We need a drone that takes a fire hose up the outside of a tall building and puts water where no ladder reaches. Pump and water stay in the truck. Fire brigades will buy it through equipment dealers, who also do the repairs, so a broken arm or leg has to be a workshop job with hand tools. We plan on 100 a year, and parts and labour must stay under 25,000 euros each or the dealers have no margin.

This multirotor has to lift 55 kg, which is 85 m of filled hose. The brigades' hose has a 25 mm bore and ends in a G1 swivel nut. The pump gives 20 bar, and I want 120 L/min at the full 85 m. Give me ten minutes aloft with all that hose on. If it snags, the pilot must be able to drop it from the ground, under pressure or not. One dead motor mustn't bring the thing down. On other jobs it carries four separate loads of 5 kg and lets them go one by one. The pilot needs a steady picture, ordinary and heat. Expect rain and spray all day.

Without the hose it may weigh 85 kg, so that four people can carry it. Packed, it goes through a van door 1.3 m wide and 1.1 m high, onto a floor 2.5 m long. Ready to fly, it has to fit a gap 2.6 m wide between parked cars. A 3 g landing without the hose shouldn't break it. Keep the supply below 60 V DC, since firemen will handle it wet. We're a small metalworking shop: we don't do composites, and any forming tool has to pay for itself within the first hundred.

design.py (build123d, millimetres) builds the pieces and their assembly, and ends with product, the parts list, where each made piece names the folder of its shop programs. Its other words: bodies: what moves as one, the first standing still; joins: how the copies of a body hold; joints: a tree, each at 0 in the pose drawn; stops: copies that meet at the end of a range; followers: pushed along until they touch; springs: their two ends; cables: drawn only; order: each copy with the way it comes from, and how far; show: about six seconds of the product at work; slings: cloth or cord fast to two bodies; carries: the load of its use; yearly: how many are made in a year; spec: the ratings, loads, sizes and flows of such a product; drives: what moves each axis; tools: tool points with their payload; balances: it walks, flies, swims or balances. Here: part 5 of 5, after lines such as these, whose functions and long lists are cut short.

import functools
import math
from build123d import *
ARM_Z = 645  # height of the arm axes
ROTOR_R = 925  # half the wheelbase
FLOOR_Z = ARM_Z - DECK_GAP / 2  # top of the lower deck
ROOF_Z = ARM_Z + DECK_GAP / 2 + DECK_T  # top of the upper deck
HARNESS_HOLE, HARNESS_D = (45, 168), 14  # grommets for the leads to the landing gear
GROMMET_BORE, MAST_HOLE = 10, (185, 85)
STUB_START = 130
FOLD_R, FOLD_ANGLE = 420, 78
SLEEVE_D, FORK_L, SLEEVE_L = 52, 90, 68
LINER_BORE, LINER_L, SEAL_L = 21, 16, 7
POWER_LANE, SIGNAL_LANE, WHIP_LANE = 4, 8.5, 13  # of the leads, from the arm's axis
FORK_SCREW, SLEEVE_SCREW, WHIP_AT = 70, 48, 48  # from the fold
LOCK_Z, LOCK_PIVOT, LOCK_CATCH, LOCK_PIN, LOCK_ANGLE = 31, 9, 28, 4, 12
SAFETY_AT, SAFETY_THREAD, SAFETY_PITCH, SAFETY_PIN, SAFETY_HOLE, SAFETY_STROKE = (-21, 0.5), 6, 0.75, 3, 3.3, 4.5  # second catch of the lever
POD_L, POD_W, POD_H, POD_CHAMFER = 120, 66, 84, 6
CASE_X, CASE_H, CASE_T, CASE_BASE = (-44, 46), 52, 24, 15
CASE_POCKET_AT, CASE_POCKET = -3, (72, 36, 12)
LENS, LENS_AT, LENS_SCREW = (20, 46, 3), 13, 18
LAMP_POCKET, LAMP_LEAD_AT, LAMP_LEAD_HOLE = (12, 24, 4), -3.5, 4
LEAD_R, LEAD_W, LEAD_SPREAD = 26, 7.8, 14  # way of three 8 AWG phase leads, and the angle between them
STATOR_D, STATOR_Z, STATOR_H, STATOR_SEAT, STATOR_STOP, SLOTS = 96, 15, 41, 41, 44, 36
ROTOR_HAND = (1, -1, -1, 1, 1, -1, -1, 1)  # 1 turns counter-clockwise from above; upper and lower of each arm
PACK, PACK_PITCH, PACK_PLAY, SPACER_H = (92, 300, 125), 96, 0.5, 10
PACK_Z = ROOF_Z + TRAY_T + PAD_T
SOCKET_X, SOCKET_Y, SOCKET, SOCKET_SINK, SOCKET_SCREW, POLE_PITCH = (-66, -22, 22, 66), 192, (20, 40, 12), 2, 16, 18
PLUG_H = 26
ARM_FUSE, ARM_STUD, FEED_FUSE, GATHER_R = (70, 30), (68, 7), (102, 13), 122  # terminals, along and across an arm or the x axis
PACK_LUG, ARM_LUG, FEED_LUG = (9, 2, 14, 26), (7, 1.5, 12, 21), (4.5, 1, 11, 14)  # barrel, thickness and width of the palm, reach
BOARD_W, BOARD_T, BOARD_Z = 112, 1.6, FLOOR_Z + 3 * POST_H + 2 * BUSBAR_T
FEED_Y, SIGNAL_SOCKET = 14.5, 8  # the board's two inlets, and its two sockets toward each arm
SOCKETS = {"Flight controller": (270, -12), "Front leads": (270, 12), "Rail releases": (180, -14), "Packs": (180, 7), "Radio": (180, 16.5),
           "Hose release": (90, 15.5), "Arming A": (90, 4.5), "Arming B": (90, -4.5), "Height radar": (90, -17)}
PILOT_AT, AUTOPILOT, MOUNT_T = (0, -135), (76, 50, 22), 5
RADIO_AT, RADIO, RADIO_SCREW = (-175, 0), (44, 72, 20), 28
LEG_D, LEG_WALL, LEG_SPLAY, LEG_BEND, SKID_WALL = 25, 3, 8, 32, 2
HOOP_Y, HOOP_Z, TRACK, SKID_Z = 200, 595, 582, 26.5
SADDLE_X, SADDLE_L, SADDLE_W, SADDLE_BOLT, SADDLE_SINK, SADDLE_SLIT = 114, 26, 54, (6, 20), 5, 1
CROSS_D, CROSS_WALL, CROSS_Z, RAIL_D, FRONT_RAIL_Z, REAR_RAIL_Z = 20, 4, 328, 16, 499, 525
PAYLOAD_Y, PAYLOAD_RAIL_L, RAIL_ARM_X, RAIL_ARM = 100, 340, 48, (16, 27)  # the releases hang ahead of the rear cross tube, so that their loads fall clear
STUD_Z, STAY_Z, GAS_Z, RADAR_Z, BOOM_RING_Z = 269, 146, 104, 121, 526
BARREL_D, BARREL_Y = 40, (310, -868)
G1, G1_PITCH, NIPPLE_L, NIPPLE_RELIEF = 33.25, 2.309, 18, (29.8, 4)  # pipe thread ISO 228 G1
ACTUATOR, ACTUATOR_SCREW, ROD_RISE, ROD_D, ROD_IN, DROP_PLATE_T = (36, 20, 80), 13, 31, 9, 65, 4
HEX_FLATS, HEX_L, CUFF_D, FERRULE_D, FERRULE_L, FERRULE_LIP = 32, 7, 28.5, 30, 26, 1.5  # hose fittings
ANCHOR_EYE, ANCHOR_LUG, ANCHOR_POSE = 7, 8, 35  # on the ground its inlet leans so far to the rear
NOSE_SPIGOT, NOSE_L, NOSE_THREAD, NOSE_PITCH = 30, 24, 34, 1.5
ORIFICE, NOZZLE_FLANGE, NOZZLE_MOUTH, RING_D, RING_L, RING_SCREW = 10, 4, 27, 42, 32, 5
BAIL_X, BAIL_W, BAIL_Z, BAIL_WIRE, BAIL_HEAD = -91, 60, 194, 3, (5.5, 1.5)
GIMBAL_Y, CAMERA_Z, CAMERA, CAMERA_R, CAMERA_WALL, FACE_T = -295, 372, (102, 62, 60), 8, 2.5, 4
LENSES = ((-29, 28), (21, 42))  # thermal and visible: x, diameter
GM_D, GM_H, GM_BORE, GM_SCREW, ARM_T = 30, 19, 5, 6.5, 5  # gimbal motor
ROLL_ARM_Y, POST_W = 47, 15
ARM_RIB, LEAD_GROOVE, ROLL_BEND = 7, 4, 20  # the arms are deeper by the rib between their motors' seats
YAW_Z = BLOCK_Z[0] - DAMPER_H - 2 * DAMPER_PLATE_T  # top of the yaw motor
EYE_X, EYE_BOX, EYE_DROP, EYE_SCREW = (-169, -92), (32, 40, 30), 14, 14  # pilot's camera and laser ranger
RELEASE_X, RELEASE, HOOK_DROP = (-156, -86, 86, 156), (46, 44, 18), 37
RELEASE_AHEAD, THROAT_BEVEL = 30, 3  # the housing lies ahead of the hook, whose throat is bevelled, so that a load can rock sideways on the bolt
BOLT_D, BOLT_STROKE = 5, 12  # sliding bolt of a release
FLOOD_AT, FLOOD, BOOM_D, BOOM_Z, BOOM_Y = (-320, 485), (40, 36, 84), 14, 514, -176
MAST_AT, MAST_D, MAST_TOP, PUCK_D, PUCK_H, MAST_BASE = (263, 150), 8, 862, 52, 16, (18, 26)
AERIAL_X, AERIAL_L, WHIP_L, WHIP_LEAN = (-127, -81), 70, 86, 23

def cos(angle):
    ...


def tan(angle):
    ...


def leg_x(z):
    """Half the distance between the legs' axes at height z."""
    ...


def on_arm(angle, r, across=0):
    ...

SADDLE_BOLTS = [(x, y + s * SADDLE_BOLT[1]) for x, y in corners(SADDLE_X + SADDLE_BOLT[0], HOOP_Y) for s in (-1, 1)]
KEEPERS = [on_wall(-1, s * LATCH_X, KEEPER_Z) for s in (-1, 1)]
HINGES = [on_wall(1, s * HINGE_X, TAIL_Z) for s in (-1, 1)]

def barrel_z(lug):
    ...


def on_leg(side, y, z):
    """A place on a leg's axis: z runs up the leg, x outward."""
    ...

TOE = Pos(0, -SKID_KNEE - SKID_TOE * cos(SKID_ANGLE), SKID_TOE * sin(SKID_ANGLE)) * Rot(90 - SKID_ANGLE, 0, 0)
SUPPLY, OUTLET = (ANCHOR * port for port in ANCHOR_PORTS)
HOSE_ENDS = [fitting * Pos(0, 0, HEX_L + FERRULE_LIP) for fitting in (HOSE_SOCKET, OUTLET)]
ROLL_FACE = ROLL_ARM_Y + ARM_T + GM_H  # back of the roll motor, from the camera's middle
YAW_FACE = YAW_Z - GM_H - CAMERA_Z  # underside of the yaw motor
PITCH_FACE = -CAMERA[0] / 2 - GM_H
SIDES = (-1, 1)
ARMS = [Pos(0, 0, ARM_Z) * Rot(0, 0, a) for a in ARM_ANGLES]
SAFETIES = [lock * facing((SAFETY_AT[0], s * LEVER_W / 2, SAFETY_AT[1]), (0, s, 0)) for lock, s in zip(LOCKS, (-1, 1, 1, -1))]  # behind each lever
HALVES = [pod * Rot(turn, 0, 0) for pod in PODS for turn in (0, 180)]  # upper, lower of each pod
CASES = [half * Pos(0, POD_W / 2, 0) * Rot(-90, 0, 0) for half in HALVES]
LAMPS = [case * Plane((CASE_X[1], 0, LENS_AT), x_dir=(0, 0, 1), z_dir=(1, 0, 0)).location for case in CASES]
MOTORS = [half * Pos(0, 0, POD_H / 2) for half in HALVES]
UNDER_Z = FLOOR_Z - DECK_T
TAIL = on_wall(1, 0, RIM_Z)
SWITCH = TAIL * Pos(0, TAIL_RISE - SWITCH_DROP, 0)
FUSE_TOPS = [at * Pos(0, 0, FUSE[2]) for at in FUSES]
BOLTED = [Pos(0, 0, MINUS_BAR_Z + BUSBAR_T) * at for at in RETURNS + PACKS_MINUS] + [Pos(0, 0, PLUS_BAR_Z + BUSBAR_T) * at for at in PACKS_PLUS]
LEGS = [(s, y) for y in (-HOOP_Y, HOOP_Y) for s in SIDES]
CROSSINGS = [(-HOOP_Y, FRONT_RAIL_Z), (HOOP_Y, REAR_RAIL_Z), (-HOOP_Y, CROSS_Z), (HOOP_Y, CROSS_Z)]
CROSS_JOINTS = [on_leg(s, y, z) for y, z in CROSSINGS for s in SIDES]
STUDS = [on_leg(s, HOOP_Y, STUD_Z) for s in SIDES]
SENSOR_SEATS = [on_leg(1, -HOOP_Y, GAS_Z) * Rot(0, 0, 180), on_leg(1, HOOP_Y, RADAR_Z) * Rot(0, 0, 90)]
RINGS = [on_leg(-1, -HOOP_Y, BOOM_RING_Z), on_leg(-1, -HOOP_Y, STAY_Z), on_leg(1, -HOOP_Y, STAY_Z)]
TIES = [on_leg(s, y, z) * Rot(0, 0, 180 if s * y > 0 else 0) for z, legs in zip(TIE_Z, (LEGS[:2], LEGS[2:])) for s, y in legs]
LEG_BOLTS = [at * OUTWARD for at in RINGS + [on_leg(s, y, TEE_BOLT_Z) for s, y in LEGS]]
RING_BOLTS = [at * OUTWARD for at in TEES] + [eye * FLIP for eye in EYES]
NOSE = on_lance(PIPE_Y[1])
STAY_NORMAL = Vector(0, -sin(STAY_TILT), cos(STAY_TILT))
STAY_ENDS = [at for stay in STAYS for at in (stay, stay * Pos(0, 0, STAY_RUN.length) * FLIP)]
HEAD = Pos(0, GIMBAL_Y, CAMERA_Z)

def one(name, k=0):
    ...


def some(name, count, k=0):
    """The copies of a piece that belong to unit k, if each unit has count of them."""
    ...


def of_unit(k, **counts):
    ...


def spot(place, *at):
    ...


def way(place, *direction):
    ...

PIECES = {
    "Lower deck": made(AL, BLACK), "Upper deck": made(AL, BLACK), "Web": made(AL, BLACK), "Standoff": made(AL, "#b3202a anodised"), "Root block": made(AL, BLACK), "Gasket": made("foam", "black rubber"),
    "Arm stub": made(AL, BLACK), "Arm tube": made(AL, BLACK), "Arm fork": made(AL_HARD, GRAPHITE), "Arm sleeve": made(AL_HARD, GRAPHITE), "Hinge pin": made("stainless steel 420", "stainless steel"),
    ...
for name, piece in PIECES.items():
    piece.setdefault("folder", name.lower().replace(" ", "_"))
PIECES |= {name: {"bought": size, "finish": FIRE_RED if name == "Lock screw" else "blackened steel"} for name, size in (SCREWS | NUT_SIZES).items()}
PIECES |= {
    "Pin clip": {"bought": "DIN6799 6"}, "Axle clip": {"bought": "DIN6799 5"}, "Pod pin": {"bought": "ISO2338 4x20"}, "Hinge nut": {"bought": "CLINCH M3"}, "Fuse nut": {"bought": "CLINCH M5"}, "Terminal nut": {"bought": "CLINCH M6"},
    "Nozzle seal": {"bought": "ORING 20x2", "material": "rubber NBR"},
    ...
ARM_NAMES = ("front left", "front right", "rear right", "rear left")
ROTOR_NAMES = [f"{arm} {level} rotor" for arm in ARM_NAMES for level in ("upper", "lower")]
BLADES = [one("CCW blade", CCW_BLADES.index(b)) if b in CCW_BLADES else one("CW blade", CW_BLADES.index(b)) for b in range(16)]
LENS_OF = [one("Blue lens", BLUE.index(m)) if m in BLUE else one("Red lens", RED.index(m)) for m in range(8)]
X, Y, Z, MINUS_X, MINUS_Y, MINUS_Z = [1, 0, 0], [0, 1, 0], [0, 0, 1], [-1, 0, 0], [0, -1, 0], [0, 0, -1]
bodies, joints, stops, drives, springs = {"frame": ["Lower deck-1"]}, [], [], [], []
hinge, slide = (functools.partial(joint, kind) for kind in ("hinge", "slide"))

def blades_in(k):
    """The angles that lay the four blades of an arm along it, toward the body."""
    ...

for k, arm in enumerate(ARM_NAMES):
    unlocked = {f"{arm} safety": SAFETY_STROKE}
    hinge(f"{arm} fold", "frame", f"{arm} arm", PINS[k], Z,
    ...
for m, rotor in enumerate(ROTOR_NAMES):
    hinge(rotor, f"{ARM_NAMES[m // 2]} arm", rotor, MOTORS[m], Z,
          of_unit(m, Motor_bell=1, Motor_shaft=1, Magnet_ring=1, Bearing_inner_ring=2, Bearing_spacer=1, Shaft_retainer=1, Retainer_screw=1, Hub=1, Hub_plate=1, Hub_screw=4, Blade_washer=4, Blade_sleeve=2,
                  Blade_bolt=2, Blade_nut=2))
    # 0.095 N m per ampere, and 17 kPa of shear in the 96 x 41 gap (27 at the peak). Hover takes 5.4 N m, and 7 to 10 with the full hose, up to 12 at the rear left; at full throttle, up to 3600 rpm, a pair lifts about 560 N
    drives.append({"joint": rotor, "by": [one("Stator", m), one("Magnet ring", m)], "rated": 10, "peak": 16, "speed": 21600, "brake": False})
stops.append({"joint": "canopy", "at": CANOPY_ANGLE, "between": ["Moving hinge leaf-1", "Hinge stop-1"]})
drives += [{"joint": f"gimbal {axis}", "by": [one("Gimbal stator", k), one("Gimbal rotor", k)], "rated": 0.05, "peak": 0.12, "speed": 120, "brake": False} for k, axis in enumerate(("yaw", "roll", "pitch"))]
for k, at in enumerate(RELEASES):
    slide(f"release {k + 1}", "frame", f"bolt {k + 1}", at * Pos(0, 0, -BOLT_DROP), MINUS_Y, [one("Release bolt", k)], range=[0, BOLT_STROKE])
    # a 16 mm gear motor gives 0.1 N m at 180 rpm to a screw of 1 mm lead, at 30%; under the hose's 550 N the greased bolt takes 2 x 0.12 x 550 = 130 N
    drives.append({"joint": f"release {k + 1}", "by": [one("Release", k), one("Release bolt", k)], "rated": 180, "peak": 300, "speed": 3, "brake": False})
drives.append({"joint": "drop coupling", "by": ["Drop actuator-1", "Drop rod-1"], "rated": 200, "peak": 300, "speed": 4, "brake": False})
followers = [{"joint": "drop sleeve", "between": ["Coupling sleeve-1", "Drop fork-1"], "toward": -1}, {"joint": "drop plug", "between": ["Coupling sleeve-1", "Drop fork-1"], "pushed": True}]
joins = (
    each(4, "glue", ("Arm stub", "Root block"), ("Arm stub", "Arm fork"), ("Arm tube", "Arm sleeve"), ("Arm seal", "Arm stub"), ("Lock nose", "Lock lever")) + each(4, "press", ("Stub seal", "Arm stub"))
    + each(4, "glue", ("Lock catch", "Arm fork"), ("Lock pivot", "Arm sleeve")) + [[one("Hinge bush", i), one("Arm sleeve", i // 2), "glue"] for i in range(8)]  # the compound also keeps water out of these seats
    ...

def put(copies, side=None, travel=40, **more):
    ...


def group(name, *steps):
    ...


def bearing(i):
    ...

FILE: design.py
def drive_steps(m):
    """One motor on its pod half, and its controller in its case."""
    up, down, out = way(MOTORS[m], *Z), way(MOTORS[m], *MINUS_Z), way(LAMPS[m], *Z)
    return [
        group(f"bell {m + 1}", put(one("Motor bell", m)), put(one("Magnet ring", m), down, 50), put(one("Motor shaft", m), up, 70)),
        group(f"motor {m + 1}", put(one("Motor base", m)), put(bearing(2 * m), down, 25), put(one("Bearing spacer", m), up), put(bearing(2 * m + 1), up, 20), put(one("Stator", m), up),
              put(f"@bell {m + 1}", up, 50), put(one("Shaft retainer", m), down, 15), put(one("Retainer screw", m), down, 20)),
        group(f"half {m + 1}", put(one("Pod half", m)), put(one("Pod pin", m), up, 25), put(f"@motor {m + 1}", up, 10), put(some("Motor screw", 4, m), down, 50), put(one("Lead sleeve", m), down, 60)),
        group(f"controller {m + 1}", put(one("Controller case", m)), put(one("Speed controller", m), way(CASES[m], *MINUS_Z), 20), put(one("Lamp bush", m), out, 20),
              put(one("Lamp", m), out, 10), put(LENS_OF[m], out, 10), put(some("Lens screw", 2, m), out, 12)),
    ]


def port_steps(i):
    """Adhesive is injected below until it shows above; then both ports are shut."""
    return [put(one("Port screw", 2 * i), MINUS_Z, 8), put(one("Port screw", 2 * i + 1), Z, 8)]


def arm_steps(k):
    left, right, out, inward = (way(ARMS[k], *d) for d in (Y, MINUS_Y, X, MINUS_X))
    pair = (2 * k, 2 * k + 1)
    return [
        *drive_steps(pair[0]), *drive_steps(pair[1]),
        group(f"arm {k + 1}", put(one("Arm sleeve", k)), put(one("Hinge bush", pair[0]), right, 30), put(one("Hinge bush", pair[1]), left, 30), put(one("Fold liner", pair[1]), out, 75),
              put(one("Arm tube", k), out, 60), put(one("Sleeve screw", pair[0]), right, 12), put(one("Sleeve screw", pair[1]), left, 12), *port_steps(pair[1]),
              put(one("Slot liner", pair[0]), left, 12), put(one("Slot liner", pair[1]), right, 12),
              *[put(f"@half {m + 1}", way(HALVES[m], *Z), 30) for m in pair], *[put(some("Pod bolt", 2, m), way(HALVES[m], *Z), 80) for m in pair],
              *[step for m in pair for step in (put(f"@controller {m + 1}", way(CASES[m], *Z), 30), put(some("Case screw", 4, m), way(CASES[m], *Z), 35))],
              put(one("Pod cover", k), out, 10), put(some("Cover screw", 4, k), out, 12)),
        group(f"root {k + 1}", put(one("Arm fork", k)), put(one("Fold liner", pair[0]), inward, 95), put(one("Arm stub", k), inward, 80), put(one("Fork screw", pair[0]), right, 12),
              put(one("Fork screw", pair[1]), left, 12), *port_steps(pair[0]), put(one("Lock catch", k), left, 30), put(one("Whip aerial", k) if k < 2 else one("Blanking screw", k - 2), MINUS_Z, 12),
              put(one("Arm seal", k), inward, 175), put(one("Root block", k), inward, 110), put(one("Stub screw", k), left, 20)),
    ]


def fold_steps(k):
    left = way(ARMS[k], *Y)
    return [put(f"@arm {k + 1}", way(ARMS[k], *X), 30), put(one("Hinge pin", k), left, 50), put(one("Pin clip", k), MINUS_Z, 20), put(one("Lock spring", k), Z, 15),
            group(f"lever {k + 1}", put(one("Lock lever", k)), put(one("Lock nose", k), way(ARMS[k], *X), 12)),
            put(f"@lever {k + 1}", Z, 20), put(one("Lock pivot", k), left, 30), put(of_unit(k, Safety_plunger=1, Safety_pin=1), way(SAFETIES[k], *Z), 12)]


def blade_steps(m):
    up, washers = way(MOTORS[m], *Z), some("Blade washer", 4, m)
    return [group(f"propeller {m + 1}", put(one("Hub", m)), put(some("Blade sleeve", 2, m), up, 20), put(washers[::2], up, 20), put(BLADES[2 * m:2 * m + 2], up, 40), put(washers[1::2], up, 10),
                  put(one("Hub plate", m), up, 10), put(some("Blade bolt", 2, m), up, 30), put(some("Blade nut", 2, m), way(MOTORS[m], *MINUS_Z), 10)),
            put(f"@propeller {m + 1}", up, 10), put(some("Hub screw", 4, m), up, 40)]


def up_the_leg(copy, place):
    return put(copy, way(place, *MINUS_Z), round(place.position.Z / cos(LEG_SPLAY)))


def bolted(i, kind="Leg", places=LEG_BOLTS):
    return [put(one(f"{kind} bolt", i), way(places[i], *Z), 45), put(one(f"{kind} nut", i), way(places[i], *MINUS_Z), 12)]


def crossing(c):
    """An insert in each leg, the cross tube between them, which is brought up from below, and its two screws."""
    pair = (2 * c, 2 * c + 1)
    return [*[up_the_leg(one("Leg insert", i), CROSS_JOINTS[i]) for i in pair], put(f"@crossing {c + 1}", MINUS_Z, CROSSINGS[c][1] + 40),
            *[put(one("Tube end screw", i), way(CROSS_JOINTS[i], *X), 45) for i in pair]]


def stud_steps(i):
    return [put(one("Leg stud", i), way(STUDS[i], *MINUS_X), 10), put(one("Stud screw", i), way(STUDS[i], *X), 40)]


def sensor_steps(i, name):
    return [put(one(name), way(SENSOR_SEATS[i], *MINUS_X), 20), put(one("Sensor screw", i), way(SENSOR_SEATS[i], *X), 45)]


def tee_steps(*which):
    return [step for i in which for step in (put(one("Foot tee", i), way(on_leg(*LEGS[i], 0), *MINUS_Z), 55), *bolted(3 + i))]


def saddle_steps(k):
    upper, lower = (range(4 * k + i, 4 * k + 4, 2) for i in (0, 1))
    return [put([one(name, i) for i in which], side, 30) for name in ("Saddle", "Saddle screw") for which, side in ((upper, Z), (lower, MINUS_Z))]


def hanger_steps(i):
    return [put(one("Lance hanger", i), X, 260), put(one("Hanger bolt", i), MINUS_Y), put(one("Hanger nut", i), Y, 15)]


def release_step(i, side, travel):
    return put([one("Release", i), one("Release bolt", i)], side, travel)


def ends(name, i):
    return [put(one(name, 2 * i), MINUS_X, 25), put(one(name, 2 * i + 1), X, 25)]


STAY_UP, STAY_DOWN = list(STAY_NORMAL), list(-STAY_NORMAL)
order = [
    *[step for k in range(4) for step in arm_steps(k)],
    group("crossing 1", put("Front rail-1"), put("Gimbal block-1", X, 240), put(some("Block bolt", 2), Z), put(some("Block nut", 2), MINUS_Z, 15), put("Rail clip-2", MINUS_X, 140),
          put("Rail clip-1", MINUS_X, 60), put(["Pilot camera-1", "Laser ranger-1"], MINUS_Z, 10), put(some("Clip screw", 4), Z), *ends("Rail end", 0)),
    group("crossing 2", put("Payload rail-1"), put("Rail arm-1", MINUS_X, 135), put("Rail arm-2", X, 135), release_step(1, MINUS_X, 120), release_step(2, X, 120), release_step(0, MINUS_X, 50),
          release_step(3, X, 50), *ends("Rail plug", 0), put("Rear rail-1", X, 340), put(some("Rail bolt", 2), Z), put(some("Rail nut", 2), MINUS_Z, 12), *ends("Cross tube end", 0)),
    group("crossing 3", put("Cross tube-1"), *hanger_steps(0), *ends("Cross tube end", 1)),
    group("crossing 4", put("Cross tube-2"), *hanger_steps(1), release_step(4, MINUS_X, 180), *ends("Cross tube end", 2)),
    group("front legs", put("Front hoop-1"), *saddle_steps(0), up_the_leg("Boom bracket-1", RINGS[0]), *bolted(0), *crossing(0), *crossing(2),
          up_the_leg("Left stay bracket-1", RINGS[1]), *bolted(1), up_the_leg("Right stay bracket-1", RINGS[2]), *bolted(2), *sensor_steps(0, "Gas sensor"), *tee_steps(0, 1)),
    group("rear legs", put("Rear hoop-1"), *saddle_steps(1), *crossing(1), *crossing(3), *stud_steps(0), *stud_steps(1), *sensor_steps(1, "Height radar"), *tee_steps(2, 3)),
    group("bottom tube", put("Bottom tube-1"), put("Skid eye-1", MINUS_X), put("Skid eye-2", X)),
    *[group(f"skid {i + 1}", put(one("Skid", i)), put(one("Foot", i), Y, 720), put(one("Skid cap", i), way(TOE, *Z), 20)) for i in range(2)],
    group("lance", put("Lance barrel-1"), put("Inlet-1", Y, 45), put("Stay clip-1", MINUS_Y, 500), put("Reducer-1", MINUS_Y), put("Port screw-17", Z, 8), put("Lance pipe-1", MINUS_Y),
          put("Stay yoke-1", MINUS_Y, 790), put("Yoke bolt-1", X), put("Yoke nut-1", MINUS_X), put("Lance nose-1", MINUS_Y)),
    group("nozzle", put("Nozzle-1"), put("Nozzle seal-1", Y, 15)),
    *[group(f"stay {i + 1}", put(one("Stay", i)), *[put(one("Stay end", e), way(STAY_ENDS[e], *MINUS_Z), 25) for e in (2 * i, 2 * i + 1)]) for i in range(2)],
    group("camera face", put("Camera face-1"), put(["Thermal camera-1", "Zoom camera-1"], Y, 15)),
    group("anchor", put("Hose anchor-1"), put("Hose coupling-1", way(SUPPLY, *Z), 20), put("Anchor barb-1", way(OUTLET, *Z), 20)),
    group("hose hanger", put("Bail axle-1"), put("@anchor", X, 60), put(some("Axle clip", 2), Z, 12), put(some("Bail wire", 2), MINUS_Z, 110), put("Bail bar-1", Z, 12)),
    group("drop actuator", put("Drop bracket-1"), put(["Drop actuator-1", "Drop rod-1"], MINUS_Y, 60), put(some("Actuator screw", 2), Y, 15)),
    group("plus bar", put("Plus busbar-1"), put(some("Fuse nut", 10) + some("Terminal nut", 18)[14:], MINUS_Z, 10)),
    group("minus bar", put("Minus busbar-1"), put(some("Terminal nut", 14), MINUS_Z, 10)),
    group("gimbal", put("Damper plate-2"), put("Gimbal bush-1", Z, 10), put(["Gimbal stator-1", "Gimbal rotor-1"], MINUS_Z, 10), put(some("Short gimbal screw", 2), Z, 12), put("Yaw arm-1", MINUS_Z, 10),
          put(some("Gimbal screw", 2, 0), MINUS_Z, 15), put(["Gimbal stator-2", "Gimbal rotor-2"], MINUS_Y, 20), put(some("Gimbal screw", 2, 2), Y, 15), put("Roll arm-1", MINUS_Y, 10),
          put(some("Gimbal screw", 2, 1), MINUS_Y, 15), put(["Gimbal stator-3", "Gimbal rotor-3"], X, 20), put(some("Gimbal screw", 2, 3), MINUS_X, 15), put("Camera shell-1", MINUS_Y, 70),
          put(some("Short gimbal screw", 2, 1), X, 110), put("Camera plug-1", X, 10), put("@camera face", MINUS_Y, 55), put(some("Face screw", 4), MINUS_Y, 15), put(some("Damper", 4), Z, 10)),
    group("mast", put("Mast base-1"), put("Mast-1", Z, 25), put("Satellite receiver-1", Z, 20)),
    group("tail", put("Tail panel-1"), put(some("Hinge nut", 4), way(TAIL, *MINUS_Z), 10), put("Arming switch-1", way(TAIL, *Z), 25), put("Switch nut-1", way(TAIL, *MINUS_Z), 25),
          put("Tail seal-1", way(TAIL, *MINUS_Z), 10)),
    group("canopy", put("Canopy-1"), put("Backing plate-1", way(TAIL, *MINUS_Z), 10), put("Grip cup-1", way(KEEPERS[0], *MINUS_Z), 10), put(some("Latch keeper", 2), MINUS_Y, 10),
          put(some("Keeper screw", 4), way(KEEPERS[0], *MINUS_Z), 12), *[put([one("Moving hinge leaf", i), one("Fixed hinge leaf", i)], Y, 10) for i in range(2)], put(some("Leaf screw", 4), way(HINGES[0], *MINUS_Z), 12)),

    put("Lower deck-1"), put(some("Grommet", 5), Z, 10), put(some("Standoff", 4), Z, 10), put(some("Deck screw", 4), MINUS_Z, 15),
    put(some("Insulating post", 4), Z, 15), put(some("Post nut", 4), MINUS_Z, 10), put("@plus bar", Z, 10), put(some("Insulating post", 4, 1), Z, 15), put("@minus bar", Z, 10),
    put(some("Insulating post", 4, 2), Z, 15), put("Power board-1", Z, 30), put(some("Board screw", 4), Z, 15), put(["Radio-1", "Soft mount-1"], Z, 70), put("Flight controller-1", Z, 70),
    *[put([one("Latch base", i), one("Latch strap", i)], Z, 10) for i in range(2)], put(some("Unit screw", 6), MINUS_Z, 15), put(some("Aerial", 2), MINUS_Z, 15), put(some("Aerial nut", 2), Z, 10),
    put("Gasket-1", Z, 80), put("@tail", Z, 10), put(some("Tail bolt", 2), MINUS_Z, 15), put(some("Tail nut", 2), Z, 70),
    *[put(f"@root {k + 1}", Z, 70) for k in range(4)], put(some("Root screw", 16), MINUS_Z, 20), put(some("Web", 3), Z, 70), put(some("Standoff", 12)[4:], Z, 70), put("Upper deck-1", Z, 15),
    put(some("Root screw", 16, 1), Z, 20), put(some("Deck screw", 16)[8:], Z, 35), put(some("Battery socket", 4), Z, 20), put(some("Socket screw", 8), Z, 12),
    put("@front legs", MINUS_Z, 20), put("@rear legs", MINUS_Z, 20),
    *[put([one("Saddle bolt", i) for i, (x, y) in enumerate(SADDLE_BOLTS) if s * y > 0], path=[[0, 0, -180], [0, 200 * s, 0]]) for s in SIDES],
    put("@bottom tube", MINUS_Y, 20), put("@skid 1", MINUS_Y, 640), put("@skid 2", MINUS_Y, 640), *[step for i in range(6) for step in bolted(i, "Ring", RING_BOLTS)],
    put(some("Foot", 2, 1), Y, 110), put(some("Skid cap", 2, 1), Y, 20),
    *[step for k in range(4) for step in fold_steps(k)],

    # the leads come with their lugs crimped on, and are bolted down through the upper deck's opening
    put(some("Pack lug", 8), Z, 60), put(some("Controller lug", 8, 1) + some("Feed lug", 2, 1), Z, 45), put(some("Terminal screw", 18), Z, 65),
    put(some("Controller fuse", 8) + some("Feed fuse", 2), Z, 60), put(some("Controller lug", 8) + some("Feed lug", 2), Z, 45), put(some("Fuse bush", 10), Z, 55), put(some("Fuse screw", 10), Z, 65),
    *[put(one("Stub seal", k), way(ARMS[k], *MINUS_X), 10) for k in range(4)],
    put("Battery tray-1", Z, 10), put(some("Deck screw", 4, 1), Z, 35), put("Battery pad-1", Z, 25), put("Pack spacer-1", Z, 25),
    put("@lance", MINUS_Y, 720), put(some("Pinch screw", 2), X, 25), put("@nozzle", MINUS_Y, 20), put("Nozzle ring-1", MINUS_Y), put("Lock screw-1", Z, 10),
    put("@stay 1", STAY_UP, 12), put("@stay 2", STAY_UP, 12), put(some("Stay bolt", 4), STAY_UP, 20), put(some("Stay nut", 4), STAY_DOWN, 10),
    put("@hose hanger", MINUS_Z, 20, aside={"Release bolt-5": [0, -BOLT_STROKE, 0]}), put("@drop actuator", Y, 110),
    put(of_unit(0, Coupling_socket=1, Coupling_sleeve=1, Coupling_plug=1), Y, 25), put("Drop fork-1", Z, 50), put("Rod screw-1", Y, 15),
    *[put(one("Hose ferrule", i), way(end, *Z)) for i, end in enumerate(HOSE_ENDS)], put("Hose tail-1", in_place="threaded"), *[put(tie, in_place="tied") for tie in some("Lead tie", len(TIES))],
    put("Damper plate-1", MINUS_Z, 10), put(some("Plate bolt", 2), Z), put(some("Plate nut", 2), MINUS_Z, 10), put("@gimbal", MINUS_Z, 10), put("Boom-1", MINUS_X, 25), put("Floodlight-1", MINUS_X, 30),
    *[step for m in range(8) for step in blade_steps(m)],
    *[put(pack, Z, 130) for pack in some("Battery", 4)], put("Battery strap-1", in_place="threaded"), put("Battery strap-2", in_place="threaded"), put(some("Battery plug", 4), Z, 15),
    put("@canopy", Z, 220), put(some("Hinge stop", 2), way(HINGES[0], *Z), 10), put(some("Hinge screw", 4), way(HINGES[0], *Z), 25), put("@mast", Z, 20), put("Mast nut-1", MINUS_Z, 12),
]


# ---------------------------------------------------------------- cables
def lead(d, colour, *stations):
    return {"d": d, "finish": f"{colour} rubber", "through": [s for part in stations for s in part]}


def strand(k, stations):
    """One of the gimbal's three thin leads, which lie side by side: 12 V, the CAN bus and the Ethernet line of the cameras."""
    shift = [STRAND_SHIFT * (1, -1, 0)[i - k] for i in range(3)]
    return [[body, [round(v + s, 3) for v, s in zip(at, shift)], run] for body, at, run in stations]


def station(body, at, direction, place=Location()):
    return [[body, spot(place, *at), way(place, *Vector(direction).normalized())]]


def bent(body, radius, *points, place=Location()):
    """Stations along straight runs between these points, with bends of that radius."""
    p = [Vector(q) for q in points]
    runs = [(b - a).normalized() for a, b in zip(p, p[1:])]
    marks = [(p[0], runs[0])]
    for corner, before, after in zip(p[1:], runs, runs[1:]):
        reach = radius * tan(before.get_angle(after) / 2)
        marks += [(corner - before * reach, before), (corner + after * reach, after)]
    marks.append((p[-1], runs[-1]))
    kept = [m for k, m in enumerate(marks) if k == 0 or (m[0] - marks[k - 1][0]).length > 0.2]
    return [s for at, run in kept for s in station(body, tuple(at), run, place)]


STRAND_SHIFT = 0.85
LEAD_Z, FLOOR_LANE, ROOF_LANE = BOARD_Z + BOARD_T + 2, FLOOR_Z + 3, ROOF_Z - 12  # heights at which leads leave the board, and run along the decks
PLUG_R = BOARD_W / 2 - 2  # the mouths of the board's sockets
CONTROLLER_FACE = POD_W / 2 + CASE_POCKET[2] - 7
PILOT_FACE, RADIO_FACE = PILOT_AT[1] + AUTOPILOT[1] / 2, RADIO_AT[0] + RADIO[0] / 2


def through_arm(k, side, y, z, x_end, radius):
    """From the seal of a stub through the fold's liners to the controller on that side of the pod. The lead is 40 longer than drawn and lies twisted in the tubes: slack for the fold"""
    arm, body = ARMS[k], f"{ARM_NAMES[k]} arm"
    return (station("frame", (FOLD_R - 45, side * y, z), X, arm) + station(body, (FOLD_R + 45, side * y, z), X, arm)
            + bent(body, radius, (ROTOR_R - 90, side * y, z), (ROTOR_R + x_end, side * y, z), (ROTOR_R + x_end, side * CONTROLLER_FACE, z), place=arm))


def lug_end(place, lug, beyond=0):
    return spot(place, lug[3] + beyond, 0, barrel_z(lug))


def down_leg(side, y, low, lane=0, top=LEAD_Z, aside=0):
    """Corners of a lead from the grommet in the deck along the back of a hoop and down its leg."""
    hole, back = Vector(side * (HARNESS_HOLE[0] + aside), math.copysign(HARNESS_HOLE[1], y) + (0 if aside else lane), 0), y + 21 if y < 0 else y - 21
    behind, z = back + lane + (19 if (side, y) == LEGS[0] else 0), HOOP_Z - 2 + aside
    return [hole + Vector(0, 0, top), hole + Vector(0, 0, z), (side * (SADDLE_X + SADDLE_L), hole.Y, z), (side * leg_x(z), behind, z), (side * leg_x(low), behind, low)]


def from_board(socket, shift=0, run=30):
    side, along = SOCKETS[socket]
    return [(*on_arm(side, PLUG_R + r, along + shift), LEAD_Z) for r in (0, run)]


# Supply rails, and what each feeds:
#   45.6 V, 500 to 724 A in hover, 1360 A at most for 3 s, then 900 A by the flight controller's limit: four packs in parallel, each through its 300 A fuse, its 350 A plug and 4 AWG leads to lugs on the two busbars.
#     Each speed controller has an 8 AWG pair from the busbars, behind a 150 A fuse, and three 8 AWG phase leads to its stator. The power board has two 16 AWG feeds, each behind a 30 A fuse.
#     The packs report volts, amperes and temperature on the CAN bus, and a command by radio opens their switches, so that nobody need go between live rotors.
#   12 V, four times, each converter behind a fuse of its own. U1, 2.1 of 3.5 A: gimbal, cameras, ranger, floodlight and gas sensor. U2, 2.1 of 3.5 A at most: the releases and the drop coupling's actuator.
#     U5, 0.83 of 1 A: the radio alone. U6, 0.83 of 1 A: lamps and radar. Each lead that leaves the frame is behind a resettable fuse.
#   5 V, 1 A, twice, from different feeds: U3 and U4, for the flight controller's two inputs, and through it the receiver. The flight controller also reads the bus voltage.
#   Each controller's signal lead carries its throttle, the enable line and 12 V for its lamp. Either 5 V rail holds the enable line, through its own pole of the arming switch: open, that stops all motors.
#   Gimbal motors, sensors, releases and coupling have their own drivers and share the CAN bus, which their leads carry with the 12 V.
#   The pilot's camera and the gimbal's cameras have an Ethernet line each to the radio, and the radio a serial line to the flight controller.
cables = []
for m in range(8):
    k, side, arm = m // 2, -1 if m % 2 else 1, ARMS[m // 2]
    body, mouth = f"{ARM_NAMES[k]} arm", STUB_START + SEAL_L + 1
    for colour, lug_at, z in (("red", FUSE_TOPS[m], -POWER_LANE), ("black", BOLTED[m], POWER_LANE)):
        cables.append(lead(6, colour, bent("frame", 24, lug_end(lug_at, ARM_LUG), lug_end(lug_at, ARM_LUG, 4), *[spot(arm, r, side * POWER_LANE, z) for r in (GATHER_R, mouth)]),
                           through_arm(k, side, POWER_LANE, z, -14, 24)))
    z = LEAD_Z - ARM_Z
    cables.append(lead(3, "grey", bent("frame", 12, *[(r, side * y, h) for r, y, h in ((PLUG_R, SIGNAL_SOCKET, z), (84, SIGNAL_SOCKET, z), (108, 14, 2), (124, SIGNAL_LANE, 0), (mouth, SIGNAL_LANE, 0))], place=arm),
                       through_arm(k, side, SIGNAL_LANE, 0, -19.3, 18)))
    for s, colour in ((-1, "blue"), (0, "yellow"), (1, "orange")):
        x, y = on_arm(90 + s * LEAD_SPREAD, LEAD_R)
        cables.append(lead(6, colour, bent(body, 18.2, (x, CONTROLLER_FACE, 7), (x, y, 11.4), (x, y, POD_H / 2 + STATOR_Z), place=HALVES[m])))
    cables.append(lead(1.5, "white", bent(body, 5, (CASE_POCKET_AT + CASE_POCKET[0] / 2 - 3, 0, LENS_AT + LAMP_LEAD_AT), (CASE_X[1] - LAMP_POCKET[2], 0, LENS_AT + LAMP_LEAD_AT), place=CASES[m])))
PLUG_TOP, SOCKET_FOOT = ROOF_Z + SOCKET[2] + PLUG_H, ROOF_Z - SOCKET_SINK
for k, x in enumerate(SOCKET_X):
    out = x + math.copysign(44, x)
    for d, colour, pole in ((10, "black", -1), (3, "grey", 0), (10, "red", 1)):
        y, z = SOCKET_Y + pole * POLE_PITCH / 2, PACK_Z + 100 + 9 * pole
        cables.append(lead(d, colour, bent("frame", 30.5, (out, PACK[1] / 2, z), (out, y - 5, z), (x, y, PLUG_TOP + 16), (x, y, PLUG_TOP))))
        if pole:
            end = lug_end(BOLTED[12 + 2 * pole + k], PACK_LUG)
            cables.append(lead(d, colour, bent("frame", 30.2, (x, y, SOCKET_FOOT), (x, y, end[2]), end)))
for i in (8, 9):
    y = FEED_Y if i == 8 else -FEED_Y
    for colour, lug_at, pin, reach, top in (("red", FUSE_TOPS[i], 2.5, 11, 0), ("black", BOLTED[i], -2.5, 11, 7)):
        start, turn = lug_end(lug_at, FEED_LUG), lug_end(lug_at, FEED_LUG, reach)
        cables.append(lead(3, colour, bent("frame", 9.2, start, turn, (*turn[:2], LEAD_Z + 1 + top), (BOARD_W / 2 + 20, y + pin, LEAD_Z + 1 + top), (BOARD_W / 2 + 6, y + pin, LEAD_Z + 1), (BOARD_W / 2, y + pin, LEAD_Z + 1))))
YAW_LANE, POST_LANE, SHAFT_BEND = YAW_FACE - ARM_T - 2.2, POST_W / 2 + 2, 4  # the gimbal's leads lie under and beside the yaw arm
GIMBAL_WAY = [
    bent("frame", 7, (HARNESS_HOLE[0], -HARNESS_HOLE[1] - 2, FLOOR_Z + 2), *down_leg(1, -HOOP_Y, FRONT_RAIL_Z, -2)[1:], (70, -182, FRONT_RAIL_Z), (70, -182, YAW_Z + 9), (70, GIMBAL_Y, YAW_Z + 9), (0, GIMBAL_Y, YAW_Z + 9),
         (0, GIMBAL_Y, YAW_Z - 2)),
    station("frame", (0, GIMBAL_Y, YAW_Z - 4), MINUS_Z) + bent("yaw arm", SHAFT_BEND, (0, 0, YAW_FACE), (0, 0, YAW_LANE), (POST_LANE, 0, YAW_LANE), (POST_LANE, GM_D / 2, YAW_LANE), place=HEAD)
    + bent("yaw arm", 6.5, (POST_LANE, GM_D, YAW_LANE), (POST_LANE, 45, YAW_LANE), (POST_LANE, ROLL_FACE + 18, 35), (0, ROLL_FACE + 18, 0), (0, ROLL_FACE - 2, 0), place=HEAD),
    station("yaw arm", (0, ROLL_FACE - 4, 0), MINUS_Y, HEAD) + bent("roll arm", SHAFT_BEND, (0, ROLL_ARM_Y + ARM_T, 0), (0, ROLL_ARM_Y, 0), (-GM_D / 2, ROLL_ARM_Y, 0), place=HEAD)
    + bent("roll arm", ROLL_BEND, (-GM_D, ROLL_ARM_Y, 0), (PITCH_FACE + ARM_RIB, ROLL_ARM_Y, 0), (PITCH_FACE + ARM_RIB, GM_D / 2, 0), place=HEAD),
    station("roll arm", (PITCH_FACE + 2, 0, 0), X, HEAD) + station("camera", (-CAMERA[0] / 2 + 4, 0, 0), X, HEAD) + station("camera", (LENSES[0][0] - LENSES[0][1] / 2 + 3, 0, 0), X, HEAD),
    bent("camera", 6, (LENSES[0][0] + LENSES[0][1] / 2 - 3, -5, 0), (LENSES[1][0] - LENSES[1][1] / 2 + 3, -5, 0), place=HEAD),
]
GIMBAL_HOLE = down_leg(1, -HOOP_Y, FRONT_RAIL_Z, -2, LEAD_Z + 5)[0]
from_radio = lambda y, lane: [(RADIO_FACE, y, FLOOR_LANE), (-143 + lane, y, FLOOR_LANE), (-70 + lane, -104 + lane, FLOOR_LANE)]
GIMBAL_STARTS = [bent("frame", 7, *from_board("Front leads", 2), GIMBAL_HOLE, (GIMBAL_HOLE.X, GIMBAL_HOLE.Y, FLOOR_Z + 4))] * 2 + [
    bent("frame", 7, *from_radio(-31, 4), (56, -100, FLOOR_LANE), (56, GIMBAL_HOLE.Y, FLOOR_Z + 13), (GIMBAL_HOLE.X, GIMBAL_HOLE.Y, FLOOR_Z + 16), (GIMBAL_HOLE.X, GIMBAL_HOLE.Y, FLOOR_Z + 4))]
RELEASE_LEAD = -18  # of a release's sockets, from its tube
RAIL_LEAD_Y, HOSE_LEAD_Y = PAYLOAD_Y - RELEASE_AHEAD, HOOP_Y - RELEASE_AHEAD
cables += [
    # power board to flight controller, radio and the two poles of the arming switch; radio to flight controller
    lead(4, "grey", bent("frame", 13, *from_board("Flight controller", 0, 14), (SOCKETS["Flight controller"][1], PILOT_FACE + 14, FLOOR_Z + 13), (SOCKETS["Flight controller"][1], PILOT_FACE, FLOOR_Z + 13))),
    lead(3, "grey", bent("frame", 12, *from_board("Radio", 0, 46), (-138, -11, FLOOR_Z + 7), (RADIO_FACE, -11, FLOOR_Z + 7))),
    *[lead(2, "grey", bent("frame", 12, *from_board(name, 0, 110), spot(SWITCH, s * 2.5, 0, -36), spot(SWITCH, s * 2.5, 0, -20))) for name, s in (("Arming A", 1), ("Arming B", -1))],
    lead(2, "grey", bent("frame", 6.5, *from_radio(-27, 9), (-28, -95, FLOOR_Z + 10), (-28, PILOT_FACE, FLOOR_Z + 10))),
    # data pins of the packs' sockets, one after the other, and on to the power board
    *[lead(3, "grey", bent("frame", 9.5, *[(x, SOCKET_Y, z) for x, z in ((a + 3, SOCKET_FOOT), (a + 3, ROOF_LANE), (b - 3, ROOF_LANE), (b - 3, SOCKET_FOOT))])) for a, b in zip(SOCKET_X, SOCKET_X[1:])],
    lead(3, "grey", bent("frame", 9.5, *from_board("Packs", 0, 14), (-88, -7, ROOF_LANE), (-88, 60, ROOF_LANE), (-56, 110, ROOF_LANE), (-92, 176, ROOF_LANE), (-92, SOCKET_Y, ROOF_LANE),
                         (SOCKET_X[0] - 3, SOCKET_Y, ROOF_LANE), (SOCKET_X[0] - 3, SOCKET_Y, SOCKET_FOOT))),
    # satellite receiver, down the mast and up through the deck to the flight controller
    lead(2.5, "black", bent("frame", 9, (*MAST_AT, MAST_TOP), (*MAST_AT, 588), (*MAST_HOLE, 588), (*MAST_HOLE, 628), (182, 20, 628), (110, -45, 617), (60, -80, 617), (28, -90, 624), (28, PILOT_FACE, 624))),
    # aerials to the radio
    *[lead(2, "black", bent("frame", 6.5, (x, 0, UNDER_Z + 8), (x, 0, z), (-140, y, z), (RADIO_FACE, y, FLOOR_Z + 13))) for x, y, z in ((AERIAL_X[0], -4, 627), (AERIAL_X[1], 10, 634))],
    *[lead(2, "black", bent("frame", 6.5, *[spot(ARMS[k], r, 0, z) for r, z in ((FOLD_R - WHIP_AT, 6 - SLEEVE_D / 2), (FOLD_R - WHIP_AT, -WHIP_LANE), (STUB_START - 10, -WHIP_LANE))], *tail, (-135, y, 622), (RADIO_FACE, y, 622)))
      for k, y, tail in ((0, -24, [(-105, -58, 624)]), (1, -18, [(66, -84, 622), (40, -68, 616), (-60, -68, 616)]))],
    # front of the landing gear: floodlight; pilot's camera with its Ethernet line, and ranger; gas sensor
    lead(3, "black", bent("frame", 10, *from_board("Front leads", -6), (-HARNESS_HOLE[0], -130, LEAD_Z), *down_leg(-1, -HOOP_Y, BOOM_Z, 2), (FLOOD_AT[0] + FLOOD[0] / 2, BOOM_Y + 14, BOOM_Z))),
    lead(3, "black", bent("frame", 9.5, *from_board("Front leads", -2), (-HARNESS_HOLE[0] + 6, -135, LEAD_Z + 4), *down_leg(-1, -HOOP_Y, 492, -2, LEAD_Z + 4), (EYE_X[0], -160, 492), (EYE_X[0], -160, 470),
                          (EYE_X[0], EYE_BOX[1] / 2 - HOOP_Y, 470))),
    lead(2, "black", bent("frame", 7, *from_radio(-34, 0), (-62, -HARNESS_HOLE[1], FLOOR_Z + 10), *down_leg(-1, -HOOP_Y, 488, -5, FLOOR_Z + 10, 3.2), (EYE_X[0] - 6, -165, 488), (EYE_X[0] - 6, -165, 470),
                          (EYE_X[0] - 6, EYE_BOX[1] / 2 - HOOP_Y, 470))),
    lead(3, "black", bent("frame", 9.5, (EYE_X[0] + EYE_BOX[0] / 2, -HOOP_Y, 478), (sum(EYE_X) / 2, -HOOP_Y, 486), (EYE_X[1] - EYE_BOX[0] / 2, -HOOP_Y, 478))),
    lead(3, "black", bent("frame", 10, *from_board("Front leads", 6), *down_leg(1, -HOOP_Y, GAS_Z, 2), (leg_x(GAS_Z) + 38, -172, GAS_Z), (leg_x(GAS_Z) + 38, 13 - HOOP_Y, GAS_Z))),
    # rear of the landing gear: height radar; the rail's releases, one after the other; the hose's release, and on to the drop coupling's actuator
    lead(3, "black", bent("frame", 10, *from_board("Height radar"), *down_leg(1, HOOP_Y, RADAR_Z + 70, -2), (leg_x(RADAR_Z) - 10, HOOP_Y - 26, RADAR_Z + 21))),
    lead(3, "black", bent("frame", 9.5, *from_board("Rail releases", 0, 24), (-78, 52, ROOF_LANE - 3), (-48, 104, ROOF_LANE - 3), *down_leg(-1, HOOP_Y, REAR_RAIL_Z + 20, 2, ROOF_LANE - 3),
                          *[(RELEASE_X[0] - 45, y, REAR_RAIL_Z + RELEASE_LEAD) for y in (HOOP_Y - 19, RAIL_LEAD_Y)], (RELEASE_X[0] - RELEASE[0] / 2, RAIL_LEAD_Y, REAR_RAIL_Z + RELEASE_LEAD))),
    *[lead(3, "black", bent("frame", 10, *[(x, RAIL_LEAD_Y, REAR_RAIL_Z + RELEASE_LEAD) for x in (a + RELEASE[0] / 2, b - RELEASE[0] / 2)])) for a, b in zip(RELEASE_X, RELEASE_X[1:])],
    lead(3, "black", bent("frame", 10, *from_board("Hose release"), *down_leg(-1, HOOP_Y, CROSS_Z - 2, -2), (BAIL_X - 60, HOSE_LEAD_Y, CROSS_Z - 8), (BAIL_X - 40, HOSE_LEAD_Y, CROSS_Z + RELEASE_LEAD),
                          (BAIL_X - RELEASE[0] / 2, HOSE_LEAD_Y, CROSS_Z + RELEASE_LEAD))),
    lead(3, "black", bent("frame", 10, (BAIL_X + 10, HOSE_LEAD_Y + RELEASE[1] / 2, CROSS_Z + RELEASE_LEAD), *[(x, BARREL_Y[0] - 50, CROSS_Z + RELEASE_LEAD) for x in (BAIL_X + 10, -ACTUATOR[0] / 2)])),
    # gimbal: through the hollow shafts of its three motors to both cameras
    *[lead(1.2, "black", strand(k, part)) for k in range(3) for part in (GIMBAL_STARTS[k] + GIMBAL_WAY[0], *GIMBAL_WAY[1:])],
]


def spun(turns):
    """Each rotor turned the way in which it lifts; the axes of the lower ones point down."""
    return {rotor: 360 * turns * hand * (-1) ** m for m, (rotor, hand) in enumerate(zip(ROTOR_NAMES, ROTOR_HAND))}


FOLDED, LIFTED, PULLED = ([f"{arm} {name}" for arm in ARM_NAMES] for name in ("fold", "lock", "safety"))
STOWED = {blade: angle for k in range(4) for blade, angle in blades_in(k).items()}
product = {
    "name": "Coaxial hose-fed firefighting drone",
    "yearly": 100,
    "pieces": PIECES, "bodies": bodies, "joins": joins, "joints": joints, "stops": stops, "followers": followers, "drives": drives, "springs": springs, "cables": cables, "order": order,
    "balances": True,
    "slings": [["Hose tail-1", "hose tail", "anchor"]],  # the woven hose is crimped to socket and anchor, and folds as the anchor swings
    "tools": [{"on": "Hose coupling-1", "at": spot(SUPPLY, 0, 0, HEX_L + NIPPLE_L), "payload_kg": 55}],
    "carries": [{"on": ["Hose coupling-1"], "newtons": 550},  # 85 m of filled hose
                {"on": ["Payload rail-1"], "newtons": 200}],  # 5 kg on each release
    "show": [
        {"move": dict.fromkeys(PULLED, SAFETY_STROKE) | STOWED, "seconds": 0.4}, {"move": dict.fromkeys(LIFTED, LOCK_ANGLE), "seconds": 0.2}, {"move": dict.fromkeys(FOLDED, FOLD_ANGLE), "seconds": 0.8},
        {"move": dict.fromkeys(FOLDED, 0), "seconds": 0.8}, {"move": dict.fromkeys(LIFTED, 0), "seconds": 0.2}, {"move": dict.fromkeys([*PULLED, *STOWED], 0), "seconds": 0.4},
        {"move": spun(1) | {"gimbal yaw": -70, "gimbal pitch": -20, "gimbal roll": 25, "release 1": BOLT_STROKE, "bail": 30, "anchor": 60 - ANCHOR_POSE}, "seconds": 1.2, "steady": True},
        {"move": spun(4) | {"gimbal yaw": 80, "gimbal pitch": -70, "gimbal roll": -25, "release 4": BOLT_STROKE, "bail": 0, "anchor": -ANCHOR_POSE}, "seconds": 1.6, "steady": True},
        {"move": spun(8) | {"gimbal yaw": 0, "gimbal pitch": 0, "gimbal roll": 0, "release 2": BOLT_STROKE}, "seconds": 1.4, "steady": True},
    ],
    "spec": {
        "grams": 76000,
        "volts": 45.6,
        # 20 bar is what the water path is rated for; a pump at 20 bar gives about 200 L/min at a height of 30 m, and 140 at 85 m
        "flows": [{"of": "water", "bar": 20, "in": spot(SUPPLY, 0, 0, NIPPLE_L), "out": spot(NOSE, 0, 0, NOSE_L + 4), "bore": ORIFICE}],
        "loads": [
            {"on": "Pod half-1", "newtons": 560, "way": Z, "at": spot(MOTORS[0], 0, 0, 0)},  # full thrust of a pair of rotors
            {"on": "Upper deck-1", "newtons": 2000, "way": MINUS_Z, "at": [0, 0, ROOF_Z]},  # a landing at 3 g
            {"on": "Nozzle-1", "newtons": 315, "way": Y},  # recoil of the jet at 20 bar, close to the ground
            {"in": "Lance barrel-1", "bar": 20},
        ],
    },
}
